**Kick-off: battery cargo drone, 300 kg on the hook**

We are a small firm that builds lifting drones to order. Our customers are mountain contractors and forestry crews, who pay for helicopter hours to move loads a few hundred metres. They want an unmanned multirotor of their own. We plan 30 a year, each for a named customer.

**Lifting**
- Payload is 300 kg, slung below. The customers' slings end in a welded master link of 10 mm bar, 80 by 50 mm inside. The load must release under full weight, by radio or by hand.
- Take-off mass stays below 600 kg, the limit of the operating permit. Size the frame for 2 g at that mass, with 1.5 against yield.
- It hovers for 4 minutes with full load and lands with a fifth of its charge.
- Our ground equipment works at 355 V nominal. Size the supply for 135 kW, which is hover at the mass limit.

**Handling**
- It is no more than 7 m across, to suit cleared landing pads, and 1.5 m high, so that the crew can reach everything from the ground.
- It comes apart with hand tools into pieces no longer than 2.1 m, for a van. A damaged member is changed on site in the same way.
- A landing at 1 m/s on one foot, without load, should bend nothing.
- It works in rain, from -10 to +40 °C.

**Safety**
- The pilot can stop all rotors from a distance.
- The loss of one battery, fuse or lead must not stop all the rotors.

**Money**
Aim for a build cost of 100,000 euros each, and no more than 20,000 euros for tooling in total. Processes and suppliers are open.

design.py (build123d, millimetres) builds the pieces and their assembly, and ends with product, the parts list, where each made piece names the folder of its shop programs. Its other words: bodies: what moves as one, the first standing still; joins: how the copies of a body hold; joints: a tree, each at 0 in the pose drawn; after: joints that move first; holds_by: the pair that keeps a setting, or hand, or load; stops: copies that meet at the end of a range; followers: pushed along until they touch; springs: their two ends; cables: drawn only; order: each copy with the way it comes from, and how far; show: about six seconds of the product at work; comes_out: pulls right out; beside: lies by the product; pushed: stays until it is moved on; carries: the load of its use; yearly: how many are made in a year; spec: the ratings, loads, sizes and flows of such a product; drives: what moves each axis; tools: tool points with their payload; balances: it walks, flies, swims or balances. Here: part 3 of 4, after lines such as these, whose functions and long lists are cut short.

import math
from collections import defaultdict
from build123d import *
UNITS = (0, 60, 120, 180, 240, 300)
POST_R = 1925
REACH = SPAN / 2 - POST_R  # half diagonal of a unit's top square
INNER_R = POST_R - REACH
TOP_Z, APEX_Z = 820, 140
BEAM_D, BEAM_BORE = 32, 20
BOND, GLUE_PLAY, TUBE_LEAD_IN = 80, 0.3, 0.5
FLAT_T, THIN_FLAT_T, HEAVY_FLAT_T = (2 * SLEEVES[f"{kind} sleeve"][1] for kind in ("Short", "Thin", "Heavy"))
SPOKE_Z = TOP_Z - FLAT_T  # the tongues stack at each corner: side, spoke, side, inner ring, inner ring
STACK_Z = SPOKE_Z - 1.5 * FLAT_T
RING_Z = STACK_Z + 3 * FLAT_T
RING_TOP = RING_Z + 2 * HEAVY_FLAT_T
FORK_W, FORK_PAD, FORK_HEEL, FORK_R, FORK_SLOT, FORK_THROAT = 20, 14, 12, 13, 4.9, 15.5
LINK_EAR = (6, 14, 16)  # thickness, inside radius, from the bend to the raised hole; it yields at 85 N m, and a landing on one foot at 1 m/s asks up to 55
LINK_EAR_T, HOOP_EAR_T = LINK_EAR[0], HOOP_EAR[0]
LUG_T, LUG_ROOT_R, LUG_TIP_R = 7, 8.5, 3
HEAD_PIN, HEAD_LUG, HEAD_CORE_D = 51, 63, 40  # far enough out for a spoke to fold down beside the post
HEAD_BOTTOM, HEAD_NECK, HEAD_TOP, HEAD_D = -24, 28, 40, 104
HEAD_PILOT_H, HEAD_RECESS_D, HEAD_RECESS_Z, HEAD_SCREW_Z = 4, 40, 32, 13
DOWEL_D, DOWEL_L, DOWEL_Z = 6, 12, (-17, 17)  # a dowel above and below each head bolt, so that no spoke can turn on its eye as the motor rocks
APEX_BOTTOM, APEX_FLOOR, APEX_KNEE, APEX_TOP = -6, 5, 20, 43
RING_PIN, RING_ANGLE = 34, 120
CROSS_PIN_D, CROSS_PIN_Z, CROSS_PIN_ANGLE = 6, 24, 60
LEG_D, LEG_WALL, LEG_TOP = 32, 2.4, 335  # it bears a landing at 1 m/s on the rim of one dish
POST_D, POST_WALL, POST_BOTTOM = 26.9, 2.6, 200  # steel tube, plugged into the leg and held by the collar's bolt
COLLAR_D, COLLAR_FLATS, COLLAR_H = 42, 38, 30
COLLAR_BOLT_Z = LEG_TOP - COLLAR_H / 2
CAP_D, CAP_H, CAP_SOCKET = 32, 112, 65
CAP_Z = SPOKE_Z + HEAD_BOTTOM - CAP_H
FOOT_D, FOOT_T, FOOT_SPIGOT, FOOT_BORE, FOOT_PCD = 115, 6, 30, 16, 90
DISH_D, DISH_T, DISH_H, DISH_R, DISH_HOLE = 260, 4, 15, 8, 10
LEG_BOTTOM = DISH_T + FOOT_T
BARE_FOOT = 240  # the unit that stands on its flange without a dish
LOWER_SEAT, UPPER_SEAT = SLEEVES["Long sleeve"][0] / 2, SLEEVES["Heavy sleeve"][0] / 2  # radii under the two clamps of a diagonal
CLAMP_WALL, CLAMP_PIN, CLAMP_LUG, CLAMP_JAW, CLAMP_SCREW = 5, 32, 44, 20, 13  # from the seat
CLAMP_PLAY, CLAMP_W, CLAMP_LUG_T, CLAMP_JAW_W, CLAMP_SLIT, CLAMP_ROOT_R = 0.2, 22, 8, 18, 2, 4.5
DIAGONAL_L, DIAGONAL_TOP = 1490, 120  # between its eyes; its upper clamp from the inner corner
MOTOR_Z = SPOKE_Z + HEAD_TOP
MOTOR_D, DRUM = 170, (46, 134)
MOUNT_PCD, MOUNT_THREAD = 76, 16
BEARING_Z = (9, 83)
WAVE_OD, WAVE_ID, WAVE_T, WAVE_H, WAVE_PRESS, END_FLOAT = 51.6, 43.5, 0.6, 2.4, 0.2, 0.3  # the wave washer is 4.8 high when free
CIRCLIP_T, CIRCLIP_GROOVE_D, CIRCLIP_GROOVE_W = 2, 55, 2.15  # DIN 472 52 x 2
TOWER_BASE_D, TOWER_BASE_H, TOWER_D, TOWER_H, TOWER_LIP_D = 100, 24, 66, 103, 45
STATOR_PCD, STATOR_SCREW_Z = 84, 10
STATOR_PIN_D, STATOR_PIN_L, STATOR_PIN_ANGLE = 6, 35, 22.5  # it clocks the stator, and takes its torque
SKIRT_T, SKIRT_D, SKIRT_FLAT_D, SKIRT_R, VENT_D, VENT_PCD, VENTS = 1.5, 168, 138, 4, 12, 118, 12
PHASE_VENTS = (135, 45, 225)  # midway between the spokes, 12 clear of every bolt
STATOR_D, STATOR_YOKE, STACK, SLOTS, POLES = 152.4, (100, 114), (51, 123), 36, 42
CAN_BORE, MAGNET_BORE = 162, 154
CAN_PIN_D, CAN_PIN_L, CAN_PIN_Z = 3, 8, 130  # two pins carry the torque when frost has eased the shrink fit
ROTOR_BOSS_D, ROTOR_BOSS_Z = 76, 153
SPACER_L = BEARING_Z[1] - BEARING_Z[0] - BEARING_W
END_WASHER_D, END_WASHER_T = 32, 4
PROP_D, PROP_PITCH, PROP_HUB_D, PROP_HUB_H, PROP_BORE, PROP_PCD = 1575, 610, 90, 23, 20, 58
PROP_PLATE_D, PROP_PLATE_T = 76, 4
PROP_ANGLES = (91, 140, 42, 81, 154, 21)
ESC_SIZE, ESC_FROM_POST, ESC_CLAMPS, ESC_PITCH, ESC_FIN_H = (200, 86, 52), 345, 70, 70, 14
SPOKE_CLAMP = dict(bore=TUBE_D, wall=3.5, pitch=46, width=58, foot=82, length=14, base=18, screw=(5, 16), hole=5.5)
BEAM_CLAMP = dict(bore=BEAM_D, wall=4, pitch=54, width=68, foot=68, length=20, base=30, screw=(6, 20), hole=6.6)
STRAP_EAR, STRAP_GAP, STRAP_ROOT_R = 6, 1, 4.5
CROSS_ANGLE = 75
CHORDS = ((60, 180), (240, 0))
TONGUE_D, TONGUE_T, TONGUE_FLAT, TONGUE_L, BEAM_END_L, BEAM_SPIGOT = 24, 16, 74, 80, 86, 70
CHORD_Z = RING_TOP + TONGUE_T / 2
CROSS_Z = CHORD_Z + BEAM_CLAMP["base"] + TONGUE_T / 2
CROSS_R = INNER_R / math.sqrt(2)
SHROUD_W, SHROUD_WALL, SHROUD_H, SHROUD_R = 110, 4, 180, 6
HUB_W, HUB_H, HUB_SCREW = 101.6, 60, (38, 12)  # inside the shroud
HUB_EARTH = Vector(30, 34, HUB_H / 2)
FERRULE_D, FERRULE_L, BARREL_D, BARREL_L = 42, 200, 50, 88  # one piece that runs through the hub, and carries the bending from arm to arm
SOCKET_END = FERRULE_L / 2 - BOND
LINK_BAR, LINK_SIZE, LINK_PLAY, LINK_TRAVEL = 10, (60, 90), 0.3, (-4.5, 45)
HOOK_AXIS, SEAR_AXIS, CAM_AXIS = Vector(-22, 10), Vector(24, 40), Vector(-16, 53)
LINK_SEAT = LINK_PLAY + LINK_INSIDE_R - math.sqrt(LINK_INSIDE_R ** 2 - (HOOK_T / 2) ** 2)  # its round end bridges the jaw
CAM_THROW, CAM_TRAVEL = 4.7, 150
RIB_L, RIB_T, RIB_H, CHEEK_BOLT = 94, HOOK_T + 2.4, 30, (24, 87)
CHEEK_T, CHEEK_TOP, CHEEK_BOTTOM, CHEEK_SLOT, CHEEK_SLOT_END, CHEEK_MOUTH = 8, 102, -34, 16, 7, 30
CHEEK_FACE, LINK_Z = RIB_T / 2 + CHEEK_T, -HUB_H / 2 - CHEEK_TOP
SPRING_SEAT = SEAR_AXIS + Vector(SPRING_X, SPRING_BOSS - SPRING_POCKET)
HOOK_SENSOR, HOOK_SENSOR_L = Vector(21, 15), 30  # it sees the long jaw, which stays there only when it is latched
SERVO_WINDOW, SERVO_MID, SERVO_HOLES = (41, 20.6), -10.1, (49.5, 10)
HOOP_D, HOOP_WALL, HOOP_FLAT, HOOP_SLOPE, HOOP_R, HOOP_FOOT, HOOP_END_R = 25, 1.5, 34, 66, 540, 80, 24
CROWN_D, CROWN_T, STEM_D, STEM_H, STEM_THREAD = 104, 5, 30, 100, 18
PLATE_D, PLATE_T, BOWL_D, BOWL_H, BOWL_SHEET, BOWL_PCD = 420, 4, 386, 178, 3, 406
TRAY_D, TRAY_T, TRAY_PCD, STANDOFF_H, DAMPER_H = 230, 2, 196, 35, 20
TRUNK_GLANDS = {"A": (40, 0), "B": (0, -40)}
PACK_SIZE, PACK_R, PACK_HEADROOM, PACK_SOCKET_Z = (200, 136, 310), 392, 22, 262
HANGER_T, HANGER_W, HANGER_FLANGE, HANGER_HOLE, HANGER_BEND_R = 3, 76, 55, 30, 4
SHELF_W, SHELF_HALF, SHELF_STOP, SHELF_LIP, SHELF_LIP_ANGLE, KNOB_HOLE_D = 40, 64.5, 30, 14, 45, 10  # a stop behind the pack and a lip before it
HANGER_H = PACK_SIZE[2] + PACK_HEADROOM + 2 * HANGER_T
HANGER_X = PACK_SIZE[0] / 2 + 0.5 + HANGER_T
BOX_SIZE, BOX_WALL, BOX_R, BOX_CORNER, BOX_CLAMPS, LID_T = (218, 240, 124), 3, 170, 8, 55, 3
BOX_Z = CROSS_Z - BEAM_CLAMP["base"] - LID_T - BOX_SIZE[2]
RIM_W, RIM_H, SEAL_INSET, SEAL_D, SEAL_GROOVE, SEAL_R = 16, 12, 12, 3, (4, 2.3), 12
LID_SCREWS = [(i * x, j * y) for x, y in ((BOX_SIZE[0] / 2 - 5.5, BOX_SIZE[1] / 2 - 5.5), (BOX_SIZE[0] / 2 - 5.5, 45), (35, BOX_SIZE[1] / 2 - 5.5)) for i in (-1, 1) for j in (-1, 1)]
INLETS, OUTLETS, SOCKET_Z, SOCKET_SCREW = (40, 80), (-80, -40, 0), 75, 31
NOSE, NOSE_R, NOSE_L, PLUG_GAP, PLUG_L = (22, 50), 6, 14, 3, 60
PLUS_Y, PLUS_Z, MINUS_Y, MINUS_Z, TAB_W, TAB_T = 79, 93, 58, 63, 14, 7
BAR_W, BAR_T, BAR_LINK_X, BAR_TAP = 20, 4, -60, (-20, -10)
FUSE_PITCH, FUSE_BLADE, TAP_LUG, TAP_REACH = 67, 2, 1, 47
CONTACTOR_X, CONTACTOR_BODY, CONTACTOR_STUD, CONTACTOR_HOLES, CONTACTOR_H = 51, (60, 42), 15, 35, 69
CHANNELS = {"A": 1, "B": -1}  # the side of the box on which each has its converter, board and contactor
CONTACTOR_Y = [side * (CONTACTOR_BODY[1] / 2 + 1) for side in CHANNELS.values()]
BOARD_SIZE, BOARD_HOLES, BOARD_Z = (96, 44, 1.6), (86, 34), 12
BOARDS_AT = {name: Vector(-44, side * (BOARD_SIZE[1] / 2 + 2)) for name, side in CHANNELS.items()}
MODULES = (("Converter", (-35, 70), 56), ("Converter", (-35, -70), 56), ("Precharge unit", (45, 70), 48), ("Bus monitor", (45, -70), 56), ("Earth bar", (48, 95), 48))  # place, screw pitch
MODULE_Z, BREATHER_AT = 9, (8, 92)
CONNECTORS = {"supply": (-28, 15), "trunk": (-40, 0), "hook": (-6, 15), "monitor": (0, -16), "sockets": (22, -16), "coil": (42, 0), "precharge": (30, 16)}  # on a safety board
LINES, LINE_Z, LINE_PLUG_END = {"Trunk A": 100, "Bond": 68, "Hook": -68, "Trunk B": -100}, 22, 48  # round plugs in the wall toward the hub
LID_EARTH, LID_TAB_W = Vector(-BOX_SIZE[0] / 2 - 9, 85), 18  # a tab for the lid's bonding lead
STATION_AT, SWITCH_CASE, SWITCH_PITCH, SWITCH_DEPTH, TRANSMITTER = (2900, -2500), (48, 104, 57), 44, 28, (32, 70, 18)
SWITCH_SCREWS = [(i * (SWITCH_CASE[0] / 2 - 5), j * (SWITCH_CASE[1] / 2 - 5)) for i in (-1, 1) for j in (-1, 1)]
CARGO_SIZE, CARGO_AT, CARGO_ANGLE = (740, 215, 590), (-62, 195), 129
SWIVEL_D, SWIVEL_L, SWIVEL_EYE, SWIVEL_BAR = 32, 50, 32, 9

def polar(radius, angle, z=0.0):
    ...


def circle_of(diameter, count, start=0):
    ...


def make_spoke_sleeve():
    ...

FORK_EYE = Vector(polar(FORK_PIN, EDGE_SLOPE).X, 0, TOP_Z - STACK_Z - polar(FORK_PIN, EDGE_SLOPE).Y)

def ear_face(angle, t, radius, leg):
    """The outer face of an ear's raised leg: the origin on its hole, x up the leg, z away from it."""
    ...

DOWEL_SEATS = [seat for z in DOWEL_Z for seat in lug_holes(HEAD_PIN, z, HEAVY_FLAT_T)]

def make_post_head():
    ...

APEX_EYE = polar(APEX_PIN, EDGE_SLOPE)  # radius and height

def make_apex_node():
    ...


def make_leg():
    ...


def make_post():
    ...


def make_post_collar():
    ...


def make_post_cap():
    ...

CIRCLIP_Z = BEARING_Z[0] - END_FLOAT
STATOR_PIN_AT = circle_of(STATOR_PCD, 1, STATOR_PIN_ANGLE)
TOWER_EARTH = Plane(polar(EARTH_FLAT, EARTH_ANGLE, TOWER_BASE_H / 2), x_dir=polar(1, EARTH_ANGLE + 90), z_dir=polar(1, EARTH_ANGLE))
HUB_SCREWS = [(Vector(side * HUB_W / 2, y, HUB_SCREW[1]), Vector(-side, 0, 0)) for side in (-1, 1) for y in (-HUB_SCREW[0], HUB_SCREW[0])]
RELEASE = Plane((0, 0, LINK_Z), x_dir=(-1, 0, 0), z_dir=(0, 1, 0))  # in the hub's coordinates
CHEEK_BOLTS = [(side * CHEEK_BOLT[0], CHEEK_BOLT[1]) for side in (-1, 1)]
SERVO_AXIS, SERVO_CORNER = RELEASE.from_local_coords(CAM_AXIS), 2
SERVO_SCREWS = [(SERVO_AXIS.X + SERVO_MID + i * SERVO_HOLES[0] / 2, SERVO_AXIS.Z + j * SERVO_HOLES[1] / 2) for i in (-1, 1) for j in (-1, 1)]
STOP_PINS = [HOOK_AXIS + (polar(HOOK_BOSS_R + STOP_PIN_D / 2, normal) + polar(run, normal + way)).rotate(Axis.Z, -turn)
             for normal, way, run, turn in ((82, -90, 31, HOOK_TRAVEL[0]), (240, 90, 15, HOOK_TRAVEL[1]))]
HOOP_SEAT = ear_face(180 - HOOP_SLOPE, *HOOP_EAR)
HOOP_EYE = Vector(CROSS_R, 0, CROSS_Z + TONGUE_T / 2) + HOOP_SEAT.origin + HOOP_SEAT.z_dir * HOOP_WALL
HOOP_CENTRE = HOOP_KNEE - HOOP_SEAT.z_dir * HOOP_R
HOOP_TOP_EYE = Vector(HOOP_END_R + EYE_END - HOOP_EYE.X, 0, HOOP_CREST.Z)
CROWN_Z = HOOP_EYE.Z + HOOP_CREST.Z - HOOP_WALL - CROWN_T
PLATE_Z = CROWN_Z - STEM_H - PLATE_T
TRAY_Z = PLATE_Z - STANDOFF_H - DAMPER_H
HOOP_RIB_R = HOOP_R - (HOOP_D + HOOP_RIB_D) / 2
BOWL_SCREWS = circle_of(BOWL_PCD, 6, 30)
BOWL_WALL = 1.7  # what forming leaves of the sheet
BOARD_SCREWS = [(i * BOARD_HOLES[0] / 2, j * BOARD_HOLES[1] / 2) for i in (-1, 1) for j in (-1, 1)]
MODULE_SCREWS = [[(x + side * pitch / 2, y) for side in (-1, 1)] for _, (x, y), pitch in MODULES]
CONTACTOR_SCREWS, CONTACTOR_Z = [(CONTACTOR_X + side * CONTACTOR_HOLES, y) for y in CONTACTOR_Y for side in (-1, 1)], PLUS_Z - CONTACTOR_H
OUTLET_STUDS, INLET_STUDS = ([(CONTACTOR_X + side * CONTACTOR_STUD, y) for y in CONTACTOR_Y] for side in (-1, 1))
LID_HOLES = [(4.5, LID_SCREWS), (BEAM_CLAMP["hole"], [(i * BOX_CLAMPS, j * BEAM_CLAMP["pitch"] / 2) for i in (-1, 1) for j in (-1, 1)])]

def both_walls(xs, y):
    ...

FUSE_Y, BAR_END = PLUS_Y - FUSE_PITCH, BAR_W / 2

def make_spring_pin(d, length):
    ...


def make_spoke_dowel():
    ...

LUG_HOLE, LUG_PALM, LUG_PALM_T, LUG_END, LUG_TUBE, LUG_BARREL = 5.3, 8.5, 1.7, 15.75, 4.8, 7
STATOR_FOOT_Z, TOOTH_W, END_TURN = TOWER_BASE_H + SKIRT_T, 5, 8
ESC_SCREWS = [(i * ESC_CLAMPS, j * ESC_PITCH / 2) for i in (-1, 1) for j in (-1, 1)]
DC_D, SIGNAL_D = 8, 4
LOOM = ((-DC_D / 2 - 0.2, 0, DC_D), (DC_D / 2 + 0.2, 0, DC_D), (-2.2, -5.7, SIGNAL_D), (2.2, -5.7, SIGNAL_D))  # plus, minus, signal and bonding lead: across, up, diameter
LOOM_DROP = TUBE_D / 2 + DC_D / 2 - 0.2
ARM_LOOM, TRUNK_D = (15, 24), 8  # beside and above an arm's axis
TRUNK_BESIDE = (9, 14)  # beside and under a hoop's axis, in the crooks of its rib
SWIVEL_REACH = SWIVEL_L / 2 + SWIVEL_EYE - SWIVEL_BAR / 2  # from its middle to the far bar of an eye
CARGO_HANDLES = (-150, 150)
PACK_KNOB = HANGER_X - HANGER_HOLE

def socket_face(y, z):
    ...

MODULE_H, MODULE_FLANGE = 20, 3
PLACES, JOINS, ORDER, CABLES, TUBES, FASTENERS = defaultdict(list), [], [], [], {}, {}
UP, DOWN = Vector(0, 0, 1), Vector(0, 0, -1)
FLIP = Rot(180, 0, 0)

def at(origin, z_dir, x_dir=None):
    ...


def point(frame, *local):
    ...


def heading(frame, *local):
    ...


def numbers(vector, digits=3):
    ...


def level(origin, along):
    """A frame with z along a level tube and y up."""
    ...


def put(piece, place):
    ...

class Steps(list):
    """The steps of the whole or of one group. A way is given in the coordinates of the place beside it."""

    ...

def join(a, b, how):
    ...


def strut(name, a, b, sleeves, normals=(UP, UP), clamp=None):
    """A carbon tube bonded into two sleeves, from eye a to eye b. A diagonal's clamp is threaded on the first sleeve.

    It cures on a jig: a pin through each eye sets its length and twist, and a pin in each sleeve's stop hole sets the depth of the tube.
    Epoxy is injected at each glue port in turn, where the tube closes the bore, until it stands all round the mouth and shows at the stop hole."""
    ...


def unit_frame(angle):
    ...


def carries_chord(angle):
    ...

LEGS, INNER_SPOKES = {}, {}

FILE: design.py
def build_unit(angle):
    """For transport the sides and spokes are lifted off the corner bolts, and the post is drawn out of the leg when the collar's bolt is out. The two halves fold apart:
    the edges swing up over the leg; each spoke is eased off its dowels, its nut slackened by 5.5, and swings down beside the post, the inner one by 75 degrees with its controller."""
    unit, steps = unit_frame(angle), Steps()
    drilling = unit * Rot(0, 0, CROSS_PIN_ANGLE)
    leg = LEGS[angle] = steps.part("Leg", drilling * Pos(0, 0, LEG_BOTTOM))
    apex = steps.part("Apex node", unit * Pos(0, 0, APEX_Z), UP, LEG_TOP)
    join(apex, leg, "glue")
    join(steps.part("Apex pin", drilling * at((0, 0, APEX_Z + CROSS_PIN_Z), (1, 0, 0)), UP, 75), apex, "press")
    join(steps.part("Post collar", drilling * Pos(0, 0, LEG_TOP - COLLAR_H)), leg, "glue")
    post = steps.part("Post", drilling * Pos(0, 0, POST_BOTTOM), UP, LEG_TOP - POST_BOTTOM + 10)
    steps.bolts(8, 50, [drilling * at((COLLAR_FLATS / 2, 0, COLLAR_BOLT_Z), (1, 0, 0))], COLLAR_FLATS)
    join(steps.part("Post cap", unit * Pos(0, 0, CAP_Z), UP, CAP_SOCKET + 10), post, "glue")
    head = steps.part("Post head", unit * Pos(0, 0, SPOKE_Z))
    for seat, along in DOWEL_SEATS:
        join(steps.part("Spoke dowel", unit * Pos(0, 0, SPOKE_Z) * at(seat + along * LUG_T, -along), UP, DOWEL_L), head, "press")
    steps.screws(8, 40, [unit * Pos(0, 0, SPOKE_Z + HEAD_SCREW_Z)])
    quarters = [unit * Rot(0, 0, 90 * k) for k in range(4)]
    for k, quarter in enumerate(quarters):
        name, outer = ("Cross spoke", "Long sleeve") if k % 2 else ("Spoke", "Short sleeve")
        group, tube = strut(name, point(quarter, HEAD_PIN, 0, SPOKE_Z), point(quarter, REACH, 0, SPOKE_Z), ("Spoke sleeve", outer), (heading(quarter, 0, 1, 0), UP))
        if k == 2:
            INNER_SPOKES[angle] = tube
        steps.led_in(*group, quarter, (0, -LUG_T, 0), (60, 0, 0))
        steps.truss_bolts("Head bolt", [quarter * at((HEAD_PIN, -HEAVY_FLAT_T / 2, SPOKE_Z), (0, -1, 0))], HEAVY_FLAT_T + LUG_T)
    for k, quarter in enumerate(quarters):
        z, way = SPOKE_Z + FLAT_T * (1 if k % 2 else -1), (UP if k % 2 else DOWN)
        ends = [point(quarter, REACH, 0, z), point(quarter, 0, REACH, z)][::-1 if k % 2 else 1]
        steps.fit(strut("Side", *ends, ("Short sleeve", "Long sleeve"))[0], way=way)
    for k, quarter in enumerate(quarters):
        low, across = Vector(APEX_EYE.X, 0, APEX_Z + APEX_EYE.Y), heading(quarter, 0, 1, 0)
        corner = quarter * Pos(REACH, 0, STACK_Z)
        fork = corner * Rot(0, 0, 180)
        steps.fit(strut("Inner edge" if k == 2 else "Edge", point(quarter, low), point(fork, FORK_EYE), ("Thin sleeve", "Thin sleeve"), (across, across))[0], quarter, (1, 0, 0), 120)
        steps.truss_bolts("Edge bolt", [quarter * Pos(low) * at((0, -THIN_FLAT_T / 2, 0), (0, -1, 0))], THIN_FLAT_T + LUG_T)
        seat = steps.part("Corner fork", fork, (-1, 0, 0), 100)
        steps.truss_bolts("Fork bolt", [fork * Pos(FORK_EYE) * at((0, FORK_W / 2, 0), (0, 1, 0))], FORK_W)
        bolt = ("Point bolt", "Side bolt", "Chord bolt" if carries_chord(angle) else "Ring bolt", "Side bolt")[k]
        join(steps.truss_bolts(bolt, [corner * Pos(0, 0, -FORK_PAD) * FLIP])[0], seat, "press")
        if k % 2:
            steps.part("Link ear", corner * Pos(0, 0, 3 * FLAT_T) * Rot(0, 0, 30 if k == 1 else -30))
        if k != 2:
            steps.nuts(8, [corner * Pos(0, 0, 3 * FLAT_T + LINK_EAR_T * (k % 2))])
    return steps.aside("unit")


def build_rings(main):
    """The lower ring, the inner ring and the diagonals between them."""
    diagonals = []
    for k, angle in enumerate(UNITS):
        here, behind = unit_frame(angle), unit_frame(angle - 60)
        under = APEX_Z + APEX_BOTTOM - FLAT_T / 2
        a, b = point(here, polar(RING_PIN, -RING_ANGLE, under)), point(behind, polar(RING_PIN, RING_ANGLE, under))
        z = RING_Z + HEAVY_FLAT_T * (0.5 + k % 2)
        c, d = polar(INNER_R, angle - 60, z), polar(INNER_R, angle, z)
        along = (a - b).normalized()
        top = c + along * DIAGONAL_TOP
        square = b + along * (top - b).dot(along)
        rise = (top - square).normalized()
        normal = along.cross(rise)
        low = square + along * math.sqrt(DIAGONAL_L ** 2 - ((top - square).length - LOWER_SEAT - UPPER_SEAT - 2 * CLAMP_PIN) ** 2)
        clamps = at(low, along, rise), at(top, -along, -rise)
        main.fit(strut("Lower ring", a, b, ("Long sleeve", "Long sleeve"), clamp=clamps[0])[0], way=DOWN, travel=80)
        main.truss_bolts("Apex bolt", [at(end - UP * FLAT_T / 2, DOWN) for end in (a, b)])
        diagonals.append((strut("Inner ring", c, d, ("Heavy sleeve", "Heavy sleeve"), clamp=clamps[1])[0], clamps, normal))
    for group, _, _ in diagonals[::2] + diagonals[1::2]:
        main.fit(group, travel=80)
    for _, clamps, normal in diagonals:
        eyes = [point(clamp, seat + CLAMP_PIN, 0, 0) for clamp, seat in zip(clamps, (LOWER_SEAT, UPPER_SEAT))]
        main.fit(strut("Diagonal", *eyes, ("Thin sleeve", "Thin sleeve"), (normal, normal))[0], way=-normal, travel=50)
        main.truss_bolts("Edge bolt", [at(eye - normal * THIN_FLAT_T / 2, -normal) for eye in eyes], THIN_FLAT_T + CLAMP_LUG_T)


def beam_ends(steps, tube, ends):
    for eye, along in ends:
        join(steps.part("Beam end", level(eye, along), DOWN, BEAM_SPIGOT + 5), tube, "glue")


CENTRE = Rot(0, 0, CROSS_ANGLE) * Pos(0, 0, CROSS_Z)
ARMS = [CENTRE * Rot(0, 0, 90 * k) for k in range(4)]
BOX = Rot(0, 0, CROSS_ANGLE) * Pos(BOX_R, 0, BOX_Z)
ARM_TUBES, MOVING = {}, defaultdict(list)
LATCH = CENTRE * RELEASE.location
HUB_LUG, LID_LUG = CENTRE * Pos(HUB_EARTH) * Rot(0, 0, 90), BOX * Pos(LID_EARTH + UP * (BOX_SIZE[2] + LID_T)) * Rot(0, 0, 180)


def earth_lug(steps, seat, length=10):
    """On a screw of its own; the seat and the thread are masked from the anodising."""
    steps.part("Earth lug", seat, UP, 15)
    steps.screws(5, length, [seat * Pos(0, 0, LUG_PALM_T)], "Button screw")


def clamp_on(steps, seats, tube, size="Beam"):
    """Cradles on the +y side of a tube, and straps screwed to them."""
    clamp = BEAM_CLAMP if size == "Beam" else SPOKE_CLAMP
    for copy in steps.parts(f"{size} cradle", seats, (0, 1, 0), 30) + steps.parts(f"{size} strap", [seat * Rot(0, 0, 180) for seat in seats], (0, 1, 0), 30):
        join(copy, tube, "clamp")
    steps.screws(*clamp["screw"], [seat * at((side * clamp["pitch"] / 2, -STRAP_EAR - STRAP_GAP / 2, 0), (0, -1, 0)) for seat in seats for side in (-1, 1)])

def build_chords(main):
    for ends in CHORDS:
        a, b = (polar(INNER_R, angle, CHORD_Z) for angle in ends)
        along, steps = (b - a).normalized(), Steps()
        TUBES["Chord tube"] = (BEAM_D, BEAM_BORE, round((b - a).length - 2 * BEAM_END_L, 1))
        tube = steps.part("Chord tube", at(a + along * BEAM_END_L, UP, along))
        beam_ends(steps, tube, ((a, along), (b, -along)))
        main.fit(steps.aside("chord"))
        for side in (-1, 1):
            seat = level((a + b) / 2 + along * side * INNER_R / 2, along)
            clamp_on(main, [seat], tube)
    main.nuts(8, [Pos(polar(INNER_R, angle, RING_TOP + TONGUE_T * carries_chord(angle))) for angle in UNITS])


def build_release():
    steps, cheeks = Steps(), []
    hook = steps.part("Hook", LATCH * Pos(HOOK_AXIS))
    MOVING["ring"].append(steps.part("Load ring", CENTRE * Pos(0, 0, LINK_Z + LINK_SEAT), (-1, 0, 0), 45))
    for under, inside in ((RIB_T / 2, Pos(0, 0, RIB_T / 2) * FLIP), (-CHEEK_FACE, Pos(0, 0, -RIB_T / 2))):
        side = Steps()
        cheeks.append(side.part("Hook cheek", LATCH * Pos(0, 0, under)))
        for bush in side.parts("Hook bush", [LATCH * Pos(axis) * inside for axis in (HOOK_AXIS, SEAR_AXIS, CAM_AXIS)], UP, 12):
            join(bush, cheeks[-1], "press")
        steps.fit(side.aside("cheek"), travel=80)

    def pinned(body, lever, shaft, frame, rise=0.0):
        shaft = steps.part(shaft, frame, UP, 2 * CHEEK_FACE + 2)
        pin = steps.part("Hook pin", frame * at((0, rise, 0), (0, 1, 0)), UP, 100)
        join(pin, lever, "press"), join(pin, shaft, "press")
        MOVING[body] += [lever, shaft, pin]

    pinned("hook", hook, "Hook shaft", LATCH * Pos(HOOK_AXIS))
    pinned("sear", steps.part("Sear", LATCH * Pos(SEAR_AXIS), (1, 0, 0), 80), "Hook shaft", LATCH * Pos(SEAR_AXIS))
    pinned("trip", steps.part("Trip cam", LATCH * Pos(CAM_AXIS), (0, 1, 0), 50), "Trip shaft", LATCH * Pos(CAM_AXIS) * Rot(0, 180, 0), CAM_THROW / 2)
    for pin in steps.parts("Stop pin", [LATCH * Pos(where) for where in STOP_PINS], UP, 2 * CHEEK_FACE + 2):
        for cheek in cheeks:
            join(pin, cheek, "press")
    sensor = LATCH * Pos(HOOK_SENSOR.X, HOOK_SENSOR.Y, -RIB_T / 2) * FLIP
    steps.part("Hook sensor", sensor, UP, CHEEK_T + 2)
    steps.part("Sensor nut", sensor * Pos(0, 0, CHEEK_T), UP, HOOK_SENSOR_L)
    steps.part("Sear spring", LATCH * at(SPRING_SEAT, (0, 1, 0)), UP, 45)
    return steps.aside("release")


def build_cross(main):
    """All that is bonded comes first; the release and its shroud are only screwed on, and come off for inspection."""
    steps, end = Steps(), CROSS_R - BEAM_END_L
    TUBES["Cross tube"], TUBES["Arm tube"] = (BEAM_D, BEAM_BORE, round(2 * end)), (BEAM_D, BEAM_BORE, round(end - SOCKET_END))
    hub = steps.part("Hub", CENTRE)
    ferrule = steps.part("Arm ferrule", CENTRE * at((0, 0, 0), (1, 0, 0), (0, 0, -1)), UP, FERRULE_L)
    ARM_TUBES[1] = ARM_TUBES[3] = steps.part("Cross tube", ARMS[1] * Pos(-round(end), 0, 0), (1, 0, 0), end + SHROUD_W)
    join(ferrule, hub, "glue"), join(ARM_TUBES[1], hub, "glue"), join(ARM_TUBES[1], ferrule, "glue")
    for k in (0, 2):
        ARM_TUBES[k] = steps.part("Arm tube", ARMS[k] * Pos(SOCKET_END, 0, 0), (1, 0, 0), BOND + 5)
        join(ARM_TUBES[k], ferrule, "glue")
    for k, arm in enumerate(ARMS):
        beam_ends(steps, ARM_TUBES[k], [(point(arm, CROSS_R, 0, 0), heading(arm, -1, 0, 0))])
    earth_lug(steps, HUB_LUG)
    steps.fit(build_release(), way=DOWN)
    steps.bolts(8, 40, [LATCH * Pos(x, y, -CHEEK_FACE) * FLIP for x, y in CHEEK_BOLTS], 2 * CHEEK_FACE)
    steps.part("Shroud", CENTRE, DOWN, SHROUD_H + 50)
    for where, along in HUB_SCREWS:
        steps.screws(5, 12, [CENTRE * at(where - along * (SHROUD_W - HUB_W) / 2, -along)], "Button screw")
    servo = CENTRE * at(SERVO_AXIS - Vector(0, SHROUD_W / 2, 0), (0, 1, 0), (1, 0, 0))
    MOVING["trip"].append(steps.fit([put("Servo case", servo), put("Servo output", servo)], servo, DOWN, 30)[1])
    steps.screws(4, 8, [CENTRE * at((x, -SHROUD_W / 2 - 2.5, z), (0, -1, 0)) for x, z in SERVO_SCREWS])
    main.fit(steps.aside("cross"), travel=200)
    main.parts("Hoop ear", [arm * Pos(CROSS_R, 0, TONGUE_T / 2) for arm in ARMS])
    main.screws(8, 30, [arm * Pos(CROSS_R, 0, TONGUE_T / 2 + HOOP_EAR_T) for arm in ARMS])


def hang(steps, frame, spot, tube, size="Beam"):
    """Two clamps on a level tube that lies along x, with their cradles beneath it."""
    clamp_on(steps, [frame * level((x, 0, 0), Vector(1, 0, 0)) * Rot(0, 0, 180) for x in (-spot, spot)], tube, size)


def plug_in(steps, piece, place, socket):
    join(steps.part(piece, place, UP, 25), socket, "press")  # it is pushed on, and its own latch holds it


PACK_PLUGS = []


def build_packs(main):
    """Each pack goes in from the side away from the chord, over the lip and up to the stop, where its two knobs find their holes."""
    for k, arm in enumerate(ARMS):
        middle = arm * Pos(PACK_R, 0, 0)
        hang(main, middle, PACK_KNOB, ARM_TUBES[k])
        bay = middle * Rot(0, 0, 180 * (k % 2)) * Pos(0, 0, -BEAM_CLAMP["base"])
        for piece, way in (("Pack hanger", 1), ("Left pack hanger", -1)):
            hanger = bay * Rot(0, 0, 90 - 90 * way) * Pos(HANGER_X, 0, 0)
            main.part(piece, hanger, DOWN)
            main.screws(6, 16, [hanger * Pos(-HANGER_HOLE, side * BEAM_CLAMP["pitch"] / 2, -HANGER_T) * FLIP for side in (-1, 1)], sideways=(0, 120, 100))
        floor = middle * Rot(0, 0, 180 * (k < 3)) * Pos(0, 0, HANGER_T - HANGER_H - BEAM_CLAMP["base"])
        pack = put("Battery pack", floor)
        main.led_in(pack, bay, (0, 0, SHELF_LIP - 1), (0, -160, 0))
        main.parts("Hand knob", [floor * Pos(side * PACK_KNOB, 0, -HANGER_T) * FLIP for side in (-1, 1)], UP, 20)
        PACK_PLUGS.append(floor * socket_face(PACK_SIZE[1] / 2 + PLUG_GAP, PACK_SOCKET_Z).location)
        plug_in(main, "Pack plug", PACK_PLUGS[-1], pack)


TAPS = {  # the fuse at the root of each thin lead: its terminal, the height of the bar under it, and the way it points
    "plus A": ((INLETS[1], PLUS_Y), PLUS_Z, -84), "plus B": ((INLETS[1], -PLUS_Y), PLUS_Z, 84), "packs": ((INLETS[0], PLUS_Y), PLUS_Z, -118), "rotors": (BAR_TAP, PLUS_Z + FUSE_BLADE, 90),
    "minus A": ((OUTLETS[1], MINUS_Y), MINUS_Z, -90), "minus B": ((OUTLETS[1], -MINUS_Y), MINUS_Z, 90), "minus": ((OUTLETS[2], -MINUS_Y), MINUS_Z, 90)}


def tap_frame(name):
    where, z, turn = TAPS[name]
    return Pos(*where, z + BAR_T) * Rot(0, 0, turn)


def terminals(steps, places, z):
    """The screws of a bar that lies at z, with the tap fuses that some of them hold."""
    taps = {where: name for name, (where, height, _) in TAPS.items() if height == z}
    steps.parts("Tap fuse", [BOX * tap_frame(name) for name in taps.values()], UP, 60)
    steps.screws(6, 12, [BOX * Pos(*where, z + BAR_T + TAP_LUG * (where in taps)) for where in places])


def fused_outlet_bar():
    steps, z = Steps(), PLUS_Z + FUSE_BLADE
    steps.part("Outlet bar", BOX * Pos(0, 0, z))
    steps.parts("Branch fuse", [BOX * Pos(x, y, PLUS_Z) for x, y in both_walls(OUTLETS, PLUS_Y - FUSE_PITCH / 2)], DOWN, 20)
    steps.bolts(6, 16, [BOX * Pos(x, y, z + BAR_T) for x, y in both_walls(OUTLETS, FUSE_Y)], BAR_T + FUSE_BLADE)
    steps.part("Tap fuse", BOX * tap_frame("rotors"))
    steps.bolts(6, 16, [BOX * Pos(*BAR_TAP, z + BAR_T + TAP_LUG)], BAR_T + TAP_LUG)
    return steps.aside("fused bar")


def build_power_box(main):
    """Every lead ends in a plug on the case, and none passes the lid, so the case is wired and tested on the bench and comes down whole."""
    steps, plugs = Steps(), []
    case = steps.part("Power case", BOX)
    for insert in steps.parts("Insert", [BOX * Pos(x, y, z) for places, z in ((LID_SCREWS, BOX_SIZE[2]), (CONTACTOR_SCREWS, CONTACTOR_Z)) for x, y in places], UP, 12):
        join(insert, case, "press")
    for y in LINES.values():
        face = BOX * at((-BOX_SIZE[0] / 2, y, LINE_Z), (-1, 0, 0))
        plugs.append(("Line plug", face, steps.part("Line socket", face, UP, 15)))
        steps.led_in(put("Switch nut", face * Pos(0, 0, -BOX_WALL) * FLIP), BOX, (12, 0, 0), (30, -y / 2, BOX_SIZE[2]))
    steps.part("Breather", BOX * Pos(*BREATHER_AT, 0) * FLIP, UP, 15)
    steps.part("Small gland nut", BOX * Pos(*BREATHER_AT, BOX_WALL), UP, BOX_SIZE[2])
    for (piece, where, _), screws in zip(MODULES, MODULE_SCREWS):
        steps.part(piece, BOX * Pos(*where, MODULE_Z), UP, BOX_SIZE[2])
        steps.parts("Tapping screw", [BOX * Pos(x, y, MODULE_Z + MODULE_FLANGE) for x, y in screws], UP, 12)
    for side in (1, -1):
        for x in INLETS + OUTLETS:
            wall, kind = BOX * Pos(x, side * (BOX_SIZE[1] / 2 - BOX_WALL), SOCKET_Z) * Rot(0, 0, 90 - 90 * side), "Pack" if x in INLETS else "Rotor"
            plugs.append((f"{kind} plug", wall * socket_face(BOX_WALL + PLUG_GAP, 0).location, put(f"{kind} socket", wall)))
            steps.led_in(plugs[-1][2], wall, (0, -18, 0), (-side * x / 20, -13, 0), (0, 0, 100))
            steps.screws(4, 8, [wall * at((0, BOX_WALL, z), (0, 1, 0)) for z in (-SOCKET_SCREW, SOCKET_SCREW)], "Button screw")
    steps.parts("Contactor", [BOX * Pos(CONTACTOR_X, y, CONTACTOR_Z) for y in CONTACTOR_Y], UP, 110)
    steps.screws(4, 12, [BOX * Pos(x, y, CONTACTOR_Z + 5) for x, y in CONTACTOR_SCREWS], "Button screw")
    boards = [BOX * Pos(where + UP * BOARD_Z) for where in BOARDS_AT.values()]
    steps.parts("Safety board", boards, UP, BOX_SIZE[2])
    steps.parts("Tapping screw", [board * Pos(x, y, BOARD_SIZE[2]) for board in boards for x, y in BOARD_SCREWS], UP, 12)
    steps.part("Bus bar", BOX * Pos(0, 0, MINUS_Z), UP, 70)
    terminals(steps, both_walls(INLETS + OUTLETS, MINUS_Y), MINUS_Z)
    steps.part("Inlet bar", BOX * Pos(0, 0, PLUS_Z), UP, 40)
    steps.parts("Stud washer", [BOX * Pos(x, y, PLUS_Z) for x, y in OUTLET_STUDS], UP, 40)
    steps.fit(fused_outlet_bar(), travel=50)
    steps.screws(6, 12, [BOX * Pos(x, y, PLUS_Z + FUSE_BLADE) for x, y in both_walls(OUTLETS, PLUS_Y)])
    steps.nuts(8, [BOX * Pos(x, y, PLUS_Z + BAR_T + washer) for studs, washer in ((OUTLET_STUDS, FUSE_BLADE), (INLET_STUDS, 0)) for x, y in studs])
    terminals(steps, both_walls(INLETS, PLUS_Y), PLUS_Z)
    steps.part("Lid seal", BOX * Pos(0, 0, BOX_SIZE[2] - SEAL_GROOVE[1]), UP, 10)
    hang(main, ARMS[0] * Pos(BOX_R, 0, 0), BOX_CLAMPS, ARM_TUBES[0])
    lid = BOX * Pos(0, 0, BOX_SIZE[2])
    main.part("Power lid", lid, DOWN)
    holes = [lid * Pos(x, y, 0) * FLIP for x, y in LID_HOLES[-1][1]]
    main.parts("Bonded seal", holes)
    main.screws(6, 16, [hole * Pos(0, 0, 1) for hole in holes])
    earth_lug(main, LID_LUG, 12)
    main.nuts(5, [LID_LUG * Pos(0, 0, -LID_T) * FLIP])
    main.fit(steps.aside("power box"), way=DOWN, travel=140)
    main.screws(4, 10, [lid * Pos(x, y, LID_T) for x, y in LID_SCREWS], "Button screw")
    for plug in plugs:
        plug_in(main, *plug)


SWITCHES = Pos(*STATION_AT, 0)


def build_switches(main):
    case = main.part("Switch case", SWITCHES)
    join(main.part("Stop transmitter", SWITCHES * Pos(0, 0, BOX_WALL), UP, SWITCH_CASE[2]), case, "glue")  # on foam tape, which peels off for a change
    steps, lid = Steps(), SWITCHES * Pos(0, 0, SWITCH_CASE[2])
    steps.part("Switch lid", lid)
    for piece, side in (("Stop button", -1), ("Arming key", 1)):
        steps.part(piece, lid * Pos(0, side * SWITCH_PITCH / 2, LID_T), UP, 32)
        steps.part("Switch nut", lid * Pos(0, side * SWITCH_PITCH / 2, 0) * FLIP, UP, 27)
    main.fit(steps.aside("switches"), travel=40)
    main.parts("Tapping screw", [lid * Pos(x, y, LID_T) for x, y in SWITCH_SCREWS], UP, 12)


DOME = Rot(0, 0, CROSS_ANGLE)
BOWL = DOME * Rot(0, 0, 45)  # so the satellite aerial looks up between two hoops
CUT_OFF_Y = 80
AVIONICS = (("Flight controller", (0, 0)), ("Receiver", (0, 44)), *[("Cut-off receiver", (0, side * CUT_OFF_Y)) for side in CHANNELS.values()], ("Data radio", (-88, 0)), ("Satellite puck", (82, 0)))
HOOPS = []


def build_dome(main):
    tray = Steps()
    deck = tray.part("Avionics tray", BOWL * Pos(0, 0, TRAY_Z - TRAY_T))
    for piece, where in AVIONICS:
        join(tray.part(piece, BOWL * Pos(*where, TRAY_Z)), deck, "glue")  # on foam tape, which peels off for a change
    steps, feet = Steps(), [DOME * Rot(0, 0, 90 * k) * Pos(HOOP_EYE) for k in range(4)]
    steps.part("Crown plate", DOME * Pos(0, 0, CROWN_Z))
    for foot in feet:
        arch = Steps()
        HOOPS.append(arch.part("Hoop", foot))
        join(arch.part("Hoop rib", foot * Pos(HOOP_CENTRE + UP * HOOP_RIB_R), (-1, 0, -1), 40), HOOPS[-1], "weld")
        steps.fit(arch.aside("hoop"))
        steps.bolts(8, 20, [foot * Pos(HOOP_TOP_EYE - UP * (HOOP_WALL + CROWN_T)) * FLIP], CROWN_T + 2 * HOOP_WALL)
    steps.part("Stem", DOME * Pos(0, 0, CROWN_Z - STEM_H), DOWN)
    steps.screws(8, 20, [DOME * Pos(0, 0, CROWN_Z + CROWN_T)])
    under, roof = BOWL * Pos(0, 0, PLATE_Z), Steps()
    roof.part("Bowl plate", under)
    for where in TRUNK_GLANDS.values():
        roof.part("Gland", under * Pos(*where, PLATE_T), UP, 15)
        roof.part("Gland nut", under * Pos(*where, 0) * FLIP)
    legs = [under * Pos(x, y, 0) for x, y in circle_of(TRAY_PCD, 4, 45)]
    roof.parts("Standoff", [leg * FLIP for leg in legs])
    roof.screws(4, 10, [leg * Pos(0, 0, PLATE_T) for leg in legs], "Button screw")
    steps.fit(roof.aside("roof"), way=DOWN)
    steps.part("End washer", under * FLIP)
    steps.screws(8, 20, [under * FLIP * Pos(0, 0, END_WASHER_T)])
    steps.parts("Damper", [leg * Pos(0, 0, -STANDOFF_H) * FLIP for leg in legs])
    steps.fit(tray.aside("avionics"), way=DOWN)
    steps.screws(4, 6, [leg * Pos(0, 0, TRAY_Z - TRAY_T - PLATE_Z) * FLIP for leg in legs])
    steps.part("Bowl", under * FLIP, UP, 80)
    steps.screws(4, 12, [under * Pos(x, y, PLATE_T) for x, y in BOWL_SCREWS], "Button screw")
    steps.nuts(4, [under * Pos(x, y, -BOWL_WALL) * FLIP for x, y in BOWL_SCREWS])
    main.fit(steps.aside("dome"), travel=80)
    for foot in feet:
        main.bolts(8, 20, [foot * at(HOOP_SEAT.z_dir * HOOP_WALL, HOOP_SEAT.z_dir)], 2 * HOOP_WALL + HOOP_EAR_T)


def build_foot(main, angle):
    unit, steps = unit_frame(angle), Steps()
    flange = steps.part("Foot flange", unit * Pos(0, 0, DISH_T))
    if angle == BARE_FOOT:
        join(steps.part("Foot sole", unit, DOWN), flange, "glue")
    else:
        steps.part("Foot dish", unit, DOWN)
        steps.parts("Foot screw", [unit * Pos(x, y, 0) * FLIP for x, y in circle_of(FOOT_PCD, 4, 45)], UP, 12)
    main.fit(steps.aside("foot"), way=DOWN, travel=FOOT_SPIGOT + 20)
    join(flange, LEGS[angle], "glue")


ROTORS, STATORS, MAGNETS = {}, {}, {}


def build_drive(main, k, angle):
    unit = unit_frame(angle)
    base, rotor = unit * Pos(0, 0, MOTOR_Z), Pos(polar(POST_R, angle, MOTOR_Z)) * Rot(0, 0, PROP_ANGLES[k])
    bell = Steps()
    cap = bell.part("Rotor cap", rotor)
    shaft = bell.part("Rotor shaft", rotor, UP, 150)
    can = bell.part("Rotor can", rotor * Pos(0, 0, DRUM[0]), DOWN, 20)
    pins = [bell.part("Can pin", rotor * at(polar(CAN_BORE / 2, side, CAN_PIN_Z), polar(1, side)), UP, 12) for side in (90, -90)]
    MAGNETS[k] = bell.part("Magnet ring", rotor, DOWN, 80)
    join(shaft, cap, "press"), join(can, cap, "press"), join(MAGNETS[k], can, "glue")
    for pin in pins:
        join(pin, can, "press"), join(pin, cap, "press")
    steps, turning = Steps(), [cap, shaft, can, MAGNETS[k], *pins]
    tower = steps.part("Bearing tower", base)
    for z in BEARING_Z[::-1]:
        outer, inner = steps.fit([put("Bearing outer ring", base * Pos(0, 0, z)), put("Bearing inner ring", rotor * Pos(0, 0, z))], way=DOWN, travel=z + 20)
        join(inner, shaft, "press")
        turning.append(inner)
        if z == BEARING_Z[1]:
            join(outer, tower, "press")
            steps.part("Outer spacer", base * Pos(0, 0, z - SPACER_L + WAVE_H), DOWN, z + 5)
            turning.append(steps.part("Inner spacer", rotor * Pos(0, 0, z - SPACER_L), DOWN, z + 5))
            steps.part("Wave washer", base * Pos(0, 0, z - SPACER_L - WAVE_PRESS), DOWN, 35)
    join(steps.part("Circlip", base * Pos(0, 0, CIRCLIP_Z - CIRCLIP_T), DOWN, 15), tower, "snap")
    join(steps.part("Stator pin", base * Pos(*STATOR_PIN_AT[0], STATOR_PIN_L / 2 + 1), UP, 40), tower, "press")
    steps.part("Motor skirt", base * Pos(0, 0, TOWER_BASE_H), UP, 90)
    steps.parts("Grommet", [base * Pos(polar(VENT_PCD / 2, vent, STATOR_FOOT_Z)) for vent in PHASE_VENTS], UP, 10)
    STATORS[k] = steps.fit([put("Stator core", base), put("Stator winding", base)], travel=90)[0]
    steps.screws(5, 25, [base * Pos(x, y, STATOR_SCREW_Z) * FLIP for x, y in circle_of(STATOR_PCD, 4)])
    steps.fit(bell.aside("bell"), travel=130)
    turning.append(steps.part("End washer", rotor * Pos(0, 0, BEARING_Z[0] - END_WASHER_T), DOWN, 20))
    turning += steps.screws(10, 25, [rotor * Pos(0, 0, BEARING_Z[0] - END_WASHER_T) * FLIP])  # with thread-locker; it carries the lift, and no torque
    main.fit(steps.aside("motor"), travel=30)
    main.screws(8, 25, [base * Rot(0, 0, 45 + 90 * n) * Pos(MOUNT_PCD / 2, 0, HEAD_NECK - HEAD_TOP) * FLIP for n in range(4)], sideways=(90, 0, 0))
    earth_lug(main, base * TOWER_EARTH.location)
    middle = unit * Pos(-ESC_FROM_POST, 0, SPOKE_Z)
    hang(main, middle, ESC_CLAMPS, INNER_SPOKES[angle], "Spoke")
    main.part("Speed controller", middle * Pos(0, 0, -SPOKE_CLAMP["base"]), DOWN)
    main.screws(5, 30, [middle * Pos(x, y, -STRAP_GAP / 2) for x, y in ESC_SCREWS])
    ROTORS[k] = (rotor, turning)


def build_propeller(main, k):
    """Four dowelled spokes and the steel post hold the motor with 36 kN m/rad, which puts its whirl at 3800 rpm or more, against 2940 at full thrust.
    Bell and propeller are balanced together, to 50 g mm."""
    rotor, turning = ROTORS[k]
    hub = rotor * Pos(0, 0, ROTOR_BOSS_Z)
    turning.append(main.part("Propeller anticlockwise" if k % 2 else "Propeller clockwise", hub))
    turning.append(main.part("Propeller plate", hub * Pos(0, 0, PROP_HUB_H)))
    turning += main.screws(8, 40, [hub * Pos(x, y, PROP_HUB_H + PROP_PLATE_T) for x, y in circle_of(PROP_PCD, 6)], "Button screw")


# ================================================================ wiring
# Rails:  355 V (403 V full), 300 A in hover with the full load, 700 A for seconds: four packs side by side, each on a two-pole lead of its own > inlet bar > two contactors
#           side by side, either of which carries the flight (precharge unit across them) > outlet bar > six fuses of 125 A > six speed controllers > three phases to each motor;
#           back by the minus bar. Three packs carry the loaded hover at 13 C. A pack closes its own switch only when it is within 3 V of the others.
#           This rail floats. Its plus and minus leads are screened, so that a chafed core meets its screen before it meets the truss. Every thin lead has a 2 A fuse at its tap.
#         12 V, channels A and B, which share no converter, fuse, board, plug or lead: each has an isolated converter on its own taps ahead of the contactors > its safety board >
#           a 2 A fuse > its trunk > its own supply input of the flight controller; and a 2 A time-lag fuse > its cut-off receiver and its contactor's coil, 0.5 A without inrush.
#           A also feeds the precharge unit. B also feeds the bus monitor (0.5 A fuse), and the hook's servo and sensor (4.4 A at stall, 5 A fuse).
# Stop:   stop button and arming key > stop transmitter > by radio to both cut-off receivers. The key sets their latching relays; the button, or the key turned off, resets them,
#           which opens both contactors and stops all rotors. Each receiver also sends a coded stop to both flight controllers, which end the pulses, in case a contactor stays shut.
#           A lost link changes nothing, and the autopilot lands.
#           Each coil: 12 V > its receiver's relay > coil > the autopilot's transistor. The auxiliary contact holds that on through a reset of the autopilot, whose OPEN line
#           lets it go after a landing; the crew walk up only when both contacts report open. Each channel is tried alone before a flight.
# Pulses: one of the two flight controllers, by their carrier's change-over > both trunks > resistors on both boards > joined at each rotor socket > signal lead of its speed controller; the seventh goes by B to the hook's servo.
#           Every plug latches, and no one open core, plug, fuse or transistor on the way from the converters to the rotor sockets stops a rotor.
# Bonds:  the earth bar is the bus monitor's reference, and takes the 12 V return. From it, in 4 mm2: the earth contact of each socket > screens, and the bonding lead of each loom >
#           the speed controller's case > a lug on the bearing tower, which is bare under the stator and on the post head; and by the bond plug > lugs on the lid and on the hub.
# Inputs: CAN from each pack (charge, cell voltages, current, temperature) and from the bus monitor (voltage on both sides of the contactors, insulation to the earth bar),
#           the auxiliary contacts and the hook sensor > safety boards > trunks; satellite puck, receiver and data radio > flight controller. The motors are sensorless, and have no brakes.
def eased(points, radius):
    """Stations (place, direction) along straight runs that are joined by arcs."""
    points = [Vector(p) for p in points]
    runs = [(b - a).normalized() for a, b in zip(points, points[1:])]
    stations = [(points[0], runs[0])]
    for corner, before, after in zip(points[1:], runs, runs[1:]):
        back = radius * math.tan(math.radians(before.get_angle(after)) / 2)
        stations += [(corner - before * back, before), (corner + after * back, after)]
    return stations + [(points[-1], runs[-1])]


def lay(d, finish, stations, start="frame"):
    CABLES.append({"d": d, "finish": finish, "through": [["frame" if k else start, numbers(where, 2), numbers(way)] for k, (where, way) in enumerate(stations)]})


def cable(d, finish, frame, points, radius=None, start="frame"):
    lay(d, finish, eased([point(frame, p) for p in points], radius or 3.4 * d), start)


def loom(cores, points, radius):
    """Leads that run side by side."""
    stations = eased(points, radius)
    for (across, up, d), finish in zip(cores, (RED, BLACK, BLACK, GREEN)):
        lay(d, finish, [(where + UP.cross(run).normalized() * across + run.cross(UP.cross(run).normalized()) * up, run) for where, run in stations])


BLACK, RED, GREEN = "black rubber", "#b3201a rubber", "#3c5a1e rubber"
PACK_LEAD = ((0, 5.7, 11), (0, -5.7, 11), (0, -13.4, SIGNAL_D))  # close together, so that their fields cancel at the compass
ESC_LEAD_Z = SPOKE_Z - SPOKE_CLAMP["base"] - ESC_SIZE[2] / 2 - 6
OVER_NODES, ON_ARM, BESIDE = CROSS_Z + 4, CROSS_Z + ARM_LOOM[1], ARM_LOOM[0]
PLUG_Y, PLUG_Z = BOX_SIZE[1] / 2 + PLUG_GAP + PLUG_L, BOX_Z + SOCKET_Z
LOOM_WAYS = {  # each unit's outlet and wall, its arm and the side of it, and its way from the plug to there; on top of the arms, so that the packs slide out beneath
    60: (2, -1, 0, -1, [(270, -235, CROSS_Z + 10), (310, -BESIDE, ON_ARM), (520, -BESIDE, ON_ARM)]),
    120: (2, 1, 0, 1, [(270, 235, CROSS_Z + 10), (310, BESIDE, ON_ARM), (450, BESIDE, ON_ARM)]),
    180: (1, 1, 1, 1, [(70, 262, ON_ARM), (-BESIDE, 275, ON_ARM), (-BESIDE, 520, ON_ARM)]),
    0: (1, -1, 3, 1, [(80, -262, ON_ARM), (BESIDE, -280, ON_ARM), (BESIDE, -520, ON_ARM)]),
    240: (0, 1, 2, -1, [(45, 225, ON_ARM), (-150, 225, ON_ARM), (-250, BESIDE, ON_ARM), (-520, BESIDE, ON_ARM)]),
    300: (0, -1, 2, 1, [(45, -225, ON_ARM), (-150, -225, ON_ARM), (-250, -BESIDE, ON_ARM), (-450, -BESIDE, ON_ARM)])}
SPOKE_TIES, ARM_TIE_STAGGER, HOOP_TIES = (-560, -740), 15, (46, 79)
LUG_MOUTH = Vector(LUG_END, 0, LUG_TUBE / 2)


def tie_on(main, piece, places, tube):
    ties = [put(piece, place) for place in places]
    main.append({"put": ties, "in_place": "tied"})
    for tie in ties:
        join(tie, tube, "tie")


def wire_unit(main, angle):
    unit = unit_frame(angle)
    k, wall, arm, side, way = LOOM_WAYS[angle]
    start = Vector(BOX_R + OUTLETS[k], wall * PLUG_Y, PLUG_Z)
    under, inlet = SPOKE_Z - LOOM_DROP, -ESC_FROM_POST - ESC_SIZE[0] / 2
    centre = [start, start + Vector(0, wall * (42, 62, 50)[k], 0), *way]
    spoke = [(-REACH - 170, 0, OVER_NODES), (-REACH + 70, 30, OVER_NODES), (-REACH + 160, 42, under), (-REACH + 260, 0, under), (inlet - 85, 0, under), (inlet - 35, 0, ESC_LEAD_Z), (inlet, 0, ESC_LEAD_Z)]
    loom(LOOM, [point(DOME, p) for p in centre] + [point(unit, p) for p in spoke], 36)
    tie_on(main, "Arm tie", [ARMS[arm] * level((PACK_R + side * ARM_TIE_STAGGER, 0, 0), Vector(side, 0, 0))], ARM_TUBES[arm])
    tie_on(main, "Spoke tie", [unit * level((x, 0, SPOKE_Z), Vector(1, 0, 0)) for x in SPOKE_TIES], INNER_SPOKES[angle])
    outlet = -ESC_FROM_POST + ESC_SIZE[0] / 2
    for y, vent in zip((30, 0, -30), PHASE_VENTS):
        hole, sag = polar(VENT_PCD / 2, vent), ESC_LEAD_Z - 14
        past_post = [(0, 36, sag)] if hole.X > 0 else []
        cable(7, BLACK, unit, [(outlet, y, ESC_LEAD_Z), (outlet + 18, y, ESC_LEAD_Z), (outlet + 48, y, sag), (outlet + 125, y, sag), *past_post,
                               (hole.X, hole.Y, sag), (hole.X, hole.Y, MOTOR_Z + STACK[0] - END_TURN - 2)], 24)
        main.led_in(put("Phase plug", unit * at((outlet + 85, y, sag), (1, 0, 0))), unit, (0, 0, -30), (0, 120, 0))
    lug, high = Pos(0, 0, MOTOR_Z) * TOWER_EARTH.location, ESC_LEAD_Z + 10
    bend = point(lug, LUG_MOUTH + Vector(32, 0, 0))
    cable(SIGNAL_D, GREEN, unit, [(outlet, -15, high), (outlet + 30, -15, high), (outlet + 110, bend.Y - 8, high), (bend.X - 25, bend.Y - 8, bend.Z), bend, point(lug, LUG_MOUTH)])


def wire_packs():
    """From each pack's plug, by its corners, to an inlet."""
    near, far = (BOX_R + x for x in INLETS)
    ways = ((far, -1, [(PACK_R, -260), (far, -260)]), (far, 1, [(far, PACK_R)]), (near, 1, [(-PACK_R, 272), (near, 272)]), (near, -1, [(near, -PACK_R)]))
    for plug, (x, wall, bends) in zip(PACK_PLUGS, ways):
        start = point(plug, 0, 0, PLUG_L)
        loom(PACK_LEAD, [start, *[point(DOME, *bend, PLUG_Z if bend[0] == x else start.Z) for bend in bends], point(DOME, x, wall * PLUG_Y, PLUG_Z)], 40)

def wire_box():
    pads = {(name, channel): board + Vector(x, y, BOARD_Z + BOARD_SIZE[2]) for channel, board in BOARDS_AT.items() for name, (x, y) in CONNECTORS.items()}
    first, second, precharge, monitor, earth = (Vector(*where, MODULE_Z + MODULE_H) for _, where, _ in MODULES)
    aisle, inside = CONTACTOR_X - CONTACTOR_BODY[0] / 2 - 8, 24 - BOX_SIZE[0] / 2  # between boards and contactors, and before the round sockets

    def lead(start, height, *way, d=3, finish=BLACK):
        """It leaves plumb, runs level at a height, and comes plumb to its end."""
        cable(d, finish, BOX, [start, *[(*tuple(p)[:2], height) for p in (start, *way)], way[-1]])

    def line(start, height, name, finish=BLACK):
        cable(3, finish, BOX, [start, (start.X, start.Y, height), (inside, LINES[name], height), (inside, LINES[name], LINE_Z), (inside - 12, LINES[name], LINE_Z)])

    for name, height, *way in (("plus A", 42, (85, 56), first + Vector(18, -6)), ("plus B", 42, (85, -56), second + Vector(18, 6)), ("packs", 46, (18, 60), precharge + Vector(12, -4)),
                               ("rotors", 50, precharge + Vector(-2, -4)), ("minus A", 50, first + Vector(-6, -8)), ("minus B", 50, second + Vector(-6, 8)), ("minus", 47, monitor + Vector(-16, 0))):
        lead(point(tap_frame(name), TAP_REACH, 0, TAP_LUG), height, *way, finish=BLACK if "minus" in name else RED)
    lead(precharge + Vector(5, -7), 53, (aisle, 55), (aisle, -55), monitor + Vector(6, 10), finish=RED)
    for pad, height, end in ((("supply", "A"), 41, first + Vector(-18, -8)), (("supply", "B"), 41, second + Vector(-18, 8)), (("precharge", "A"), 47, precharge + Vector(-14, 4)), (("monitor", "B"), 50, monitor + Vector(-5, 12))):
        lead(pads[pad], height, end)
    line(pads["hook", "B"], 43, "Hook")
    line(earth + Vector(-8, 0), 43, "Bond", GREEN)
    lead(earth + Vector(-2, 0), 43, first + Vector(10, 12), finish=GREEN)
    lead(earth + Vector(4, 0), 43, (aisle, 80), (aisle, -50), monitor + Vector(14, -10), finish=GREEN)
    for channel, side in CHANNELS.items():
        coil = pads["coil", channel]
        cable(3, BLACK, BOX, [coil, coil + UP * 22, (CONTACTOR_X - CONTACTOR_BODY[0] / 2, coil.Y, coil.Z + 22)])
        line(pads["trunk", channel], 47, f"Trunk {channel}")
        for x in INLETS + OUTLETS:
            socket = Vector(x, side * 107, SOCKET_Z - NOSE[1] / 2)
            for pad in [pads["sockets", name] for name in (CHANNELS if x in OUTLETS else channel)]:
                lead(pad, 34, (pad.X, side * 100), socket, d=2)
            across = [(aisle, 80), (aisle, -80)] if side < 0 else []
            lead(earth + Vector(-16 if x > earth.X else 16, 0), 39.5, *across, socket - Vector(0, side * 5), finish=GREEN)


def line_end(name, aside=0.0):
    return Vector(BOX_R - BOX_SIZE[0] / 2 - LINE_PLUG_END, LINES[name] + aside, BOX_Z + LINE_Z)


def wire_hook():
    end, servo = line_end("Hook", -1.6), SERVO_AXIS + Vector(SERVO_MID - 20.2, -77, CROSS_Z)
    cable(3, BLACK, DOME, [end, (-45, end.Y, end.Z), (-45, servo.Y, servo.Z), servo])
    end, sensor = line_end("Hook", 1.6), RELEASE.from_local_coords((HOOK_SENSOR.X, HOOK_SENSOR.Y, -RIB_T / 2 - HOOK_SENSOR_L)) + UP * CROSS_Z
    corner, below = 4 - HUB_W / 2, CROSS_Z + HUB_H / 2 - SHROUD_H - 16  # up a corner of the shroud, where the ring does not reach
    cable(3, BLACK, DOME, [end, (corner, end.Y - 6, end.Z), (corner, end.Y - 6, below), (corner, corner, below), (corner, corner, sensor.Z), (sensor.X, corner, sensor.Z), sensor], 9.5)


def wire_bonds():
    for lug, aside, run, low in ((LID_LUG, 1.6, 40, 60), (HUB_LUG, -1.6, 24, 35)):
        end, mouth, bend = line_end("Bond", aside), *(point(DOME.inverse() * lug, LUG_MOUTH + Vector(far, 0, 0)) for far in (0, run))
        cable(3, GREEN, DOME, [end, end - Vector(16, 0, 0), end + Vector(-16, 0, low - 10), (bend.X, bend.Y, end.Z + low + 20), bend, mouth])


def wire_dome(main):
    """Both trunks climb one hoop; inside the bowl they go on as slack, limp cores, which leave the tray free on its dampers."""
    rail, deck, inside = CROSS_Z + 44, BOWL * Pos(0, 0, TRAY_Z), HOOP_R - TRUNK_BESIDE[1]
    for channel, side in CHANNELS.items():
        across, gland, plug = side * TRUNK_BESIDE[0], TRUNK_GLANDS[channel], line_end(f"Trunk {channel}")
        hole = point(Rot(0, 0, 45), *gland, PLATE_Z + PLATE_T - 10)
        arch = [(HOOP_EYE + HOOP_CENTRE + Vector(polar(inside, a).X, across, polar(inside, a).Y), Vector(-polar(1, a).Y, 0, polar(1, a).X)) for a in range(90 - HOOP_SLOPE, 91, 11)]
        knee = arch[0][0] - arch[0][1] * (arch[0][0].Z - rail) / arch[0][1].Z
        way = [plug, (-50, plug.Y, plug.Z), (-50, plug.Y, rail), (200, across, rail), knee - Vector(22, 0, 0), arch[0][0] + arch[0][1] * 20 - Vector(6, 0, 0)]
        crest = arch[-1][0]
        stations = eased(way, 27)[:-1] + arch[1:] + eased([crest, crest - Vector(20, 0, 0), (hole.X, hole.Y, crest.Z), hole], 27)[1:]
        lay(TRUNK_D, BLACK, [(point(DOME, where), heading(DOME, run)) for where, run in stations])
        for drop, end in (((36, side * 38), (36, side * 22)), ((42, side * CUT_OFF_Y), (23, side * CUT_OFF_Y))):
            cable(2.5, BLACK, deck, [(*gland, hole.Z - TRAY_Z), (*gland, 37), (*drop, 37), (*drop, 8), (*end, 8)])
        cable(2.5, BLACK, deck, [(-23, side * CUT_OFF_Y, 8), (-36, side * CUT_OFF_Y, 8), (-36, side * 22, 8)])  # the coded stop
    tie_on(main, "Hoop tie", [DOME * Pos(HOOP_EYE + HOOP_CENTRE) * Rot(0, 90 - a, 0) * level((0, 0, HOOP_R), Vector(1, 0, 0)) for a in HOOP_TIES], HOOPS[0])
    for ends in (((0, 31), (0, 22)), ((-72, 0), (-47, 0)), ((52, 0), (47, 0))):
        cable(3, BLACK, deck, [(*end, 6) for end in ends])


def wire_switches():
    for x in (-4, 4):
        for y in (-SWITCH_PITCH / 2, SWITCH_PITCH / 2):
            cable(2, BLACK, SWITCHES, [(x, y, SWITCH_CASE[2] + LID_T - SWITCH_DEPTH), (x, y, BOX_WALL + TRANSMITTER[2])])


def hang_cargo(main):
    # In flight it hangs level and below the feet; it is set down and let go in the hover, and the aircraft lands beside it.
    cargo = Pos(*CARGO_AT, 0) * Rot(0, 0, CARGO_ANGLE)
    main.part("Cargo case", cargo, (1, 0, 0), 20)
    back, top = -CARGO_SIZE[1] / 2 - 8, CARGO_SIZE[2] + 12
    swivel = Vector(80, back - 20, SWIVEL_D / 2)
    main.part("Sling swivel", cargo * Pos(swivel), UP, 30)
    near, far = (swivel + Vector(side * (SWIVEL_REACH + SWIVEL_BAR / 2), 0, 0) for side in (-1, 1))
    eye = point(cargo.inverse() * CENTRE, 0, 0, LINK_Z + LINK_SEAT - LINK_SIZE[1] + LINK_BAR / 2 + 4)
    cable(8, "grey fabric", cargo, [eye, (-40, near.Y, top + 30), (-40, near.Y, near.Z), near], start="ring")
    for handle, turn, y in zip(CARGO_HANDLES, (190, 340), (back, back - 10)):
        cable(8, "grey fabric", cargo, [far, (turn, far.Y, far.Z), (turn, y, 100), (handle, y, 100), (handle, back, top), (handle, -60, top)])


def build():
    main = Steps()
    for angle in UNITS:
        main.fit(build_unit(angle), unit_frame(angle), (1, 0, 0), 150)
    for angle in UNITS:
        link = unit_frame(angle) * Pos(0, REACH, STACK_Z + 3 * FLAT_T) * Rot(0, 0, 120) * ear_face(90, *LINK_EAR).location
        main.bolts(8, 25, [link * Pos(0, 0, -LINK_EAR_T) * FLIP], 2 * LINK_EAR_T)
    build_rings(main)
    build_chords(main)
    build_cross(main)
    build_power_box(main)
    build_packs(main)
    build_dome(main)
    for k, angle in enumerate(UNITS):
        build_foot(main, angle)
        build_drive(main, k, angle)
        wire_unit(main, angle)
    wire_packs()
    wire_box()
    wire_hook()
    wire_bonds()
    wire_dome(main)
    build_switches(main)
    wire_switches()
    for k in range(len(UNITS)):
        build_propeller(main, k)
    hang_cargo(main)
    ORDER.extend(main)


build()


def copies(piece, shape):
    return [place * shape for place in PLACES[piece]]


if __name__ == "__main__":
    assembly = Compound(children=[
        *copies("Leg", make_leg()),  # Leg
        *copies("Apex node", make_apex_node()),  # Apex node
        *copies("Apex pin", make_spring_pin(CROSS_PIN_D, 40)),  # Apex pin
        *copies("Post collar", make_post_collar()),  # Post collar
        *copies("Post", make_post()),  # Post
        *copies("Post cap", make_post_cap()),  # Post cap
        *copies("Post head", make_post_head()),  # Post head
        *copies("Spoke dowel", make_spoke_dowel()),  # Spoke dowel
        *copies("Spoke sleeve", make_spoke_sleeve()),  # Spoke sleeve
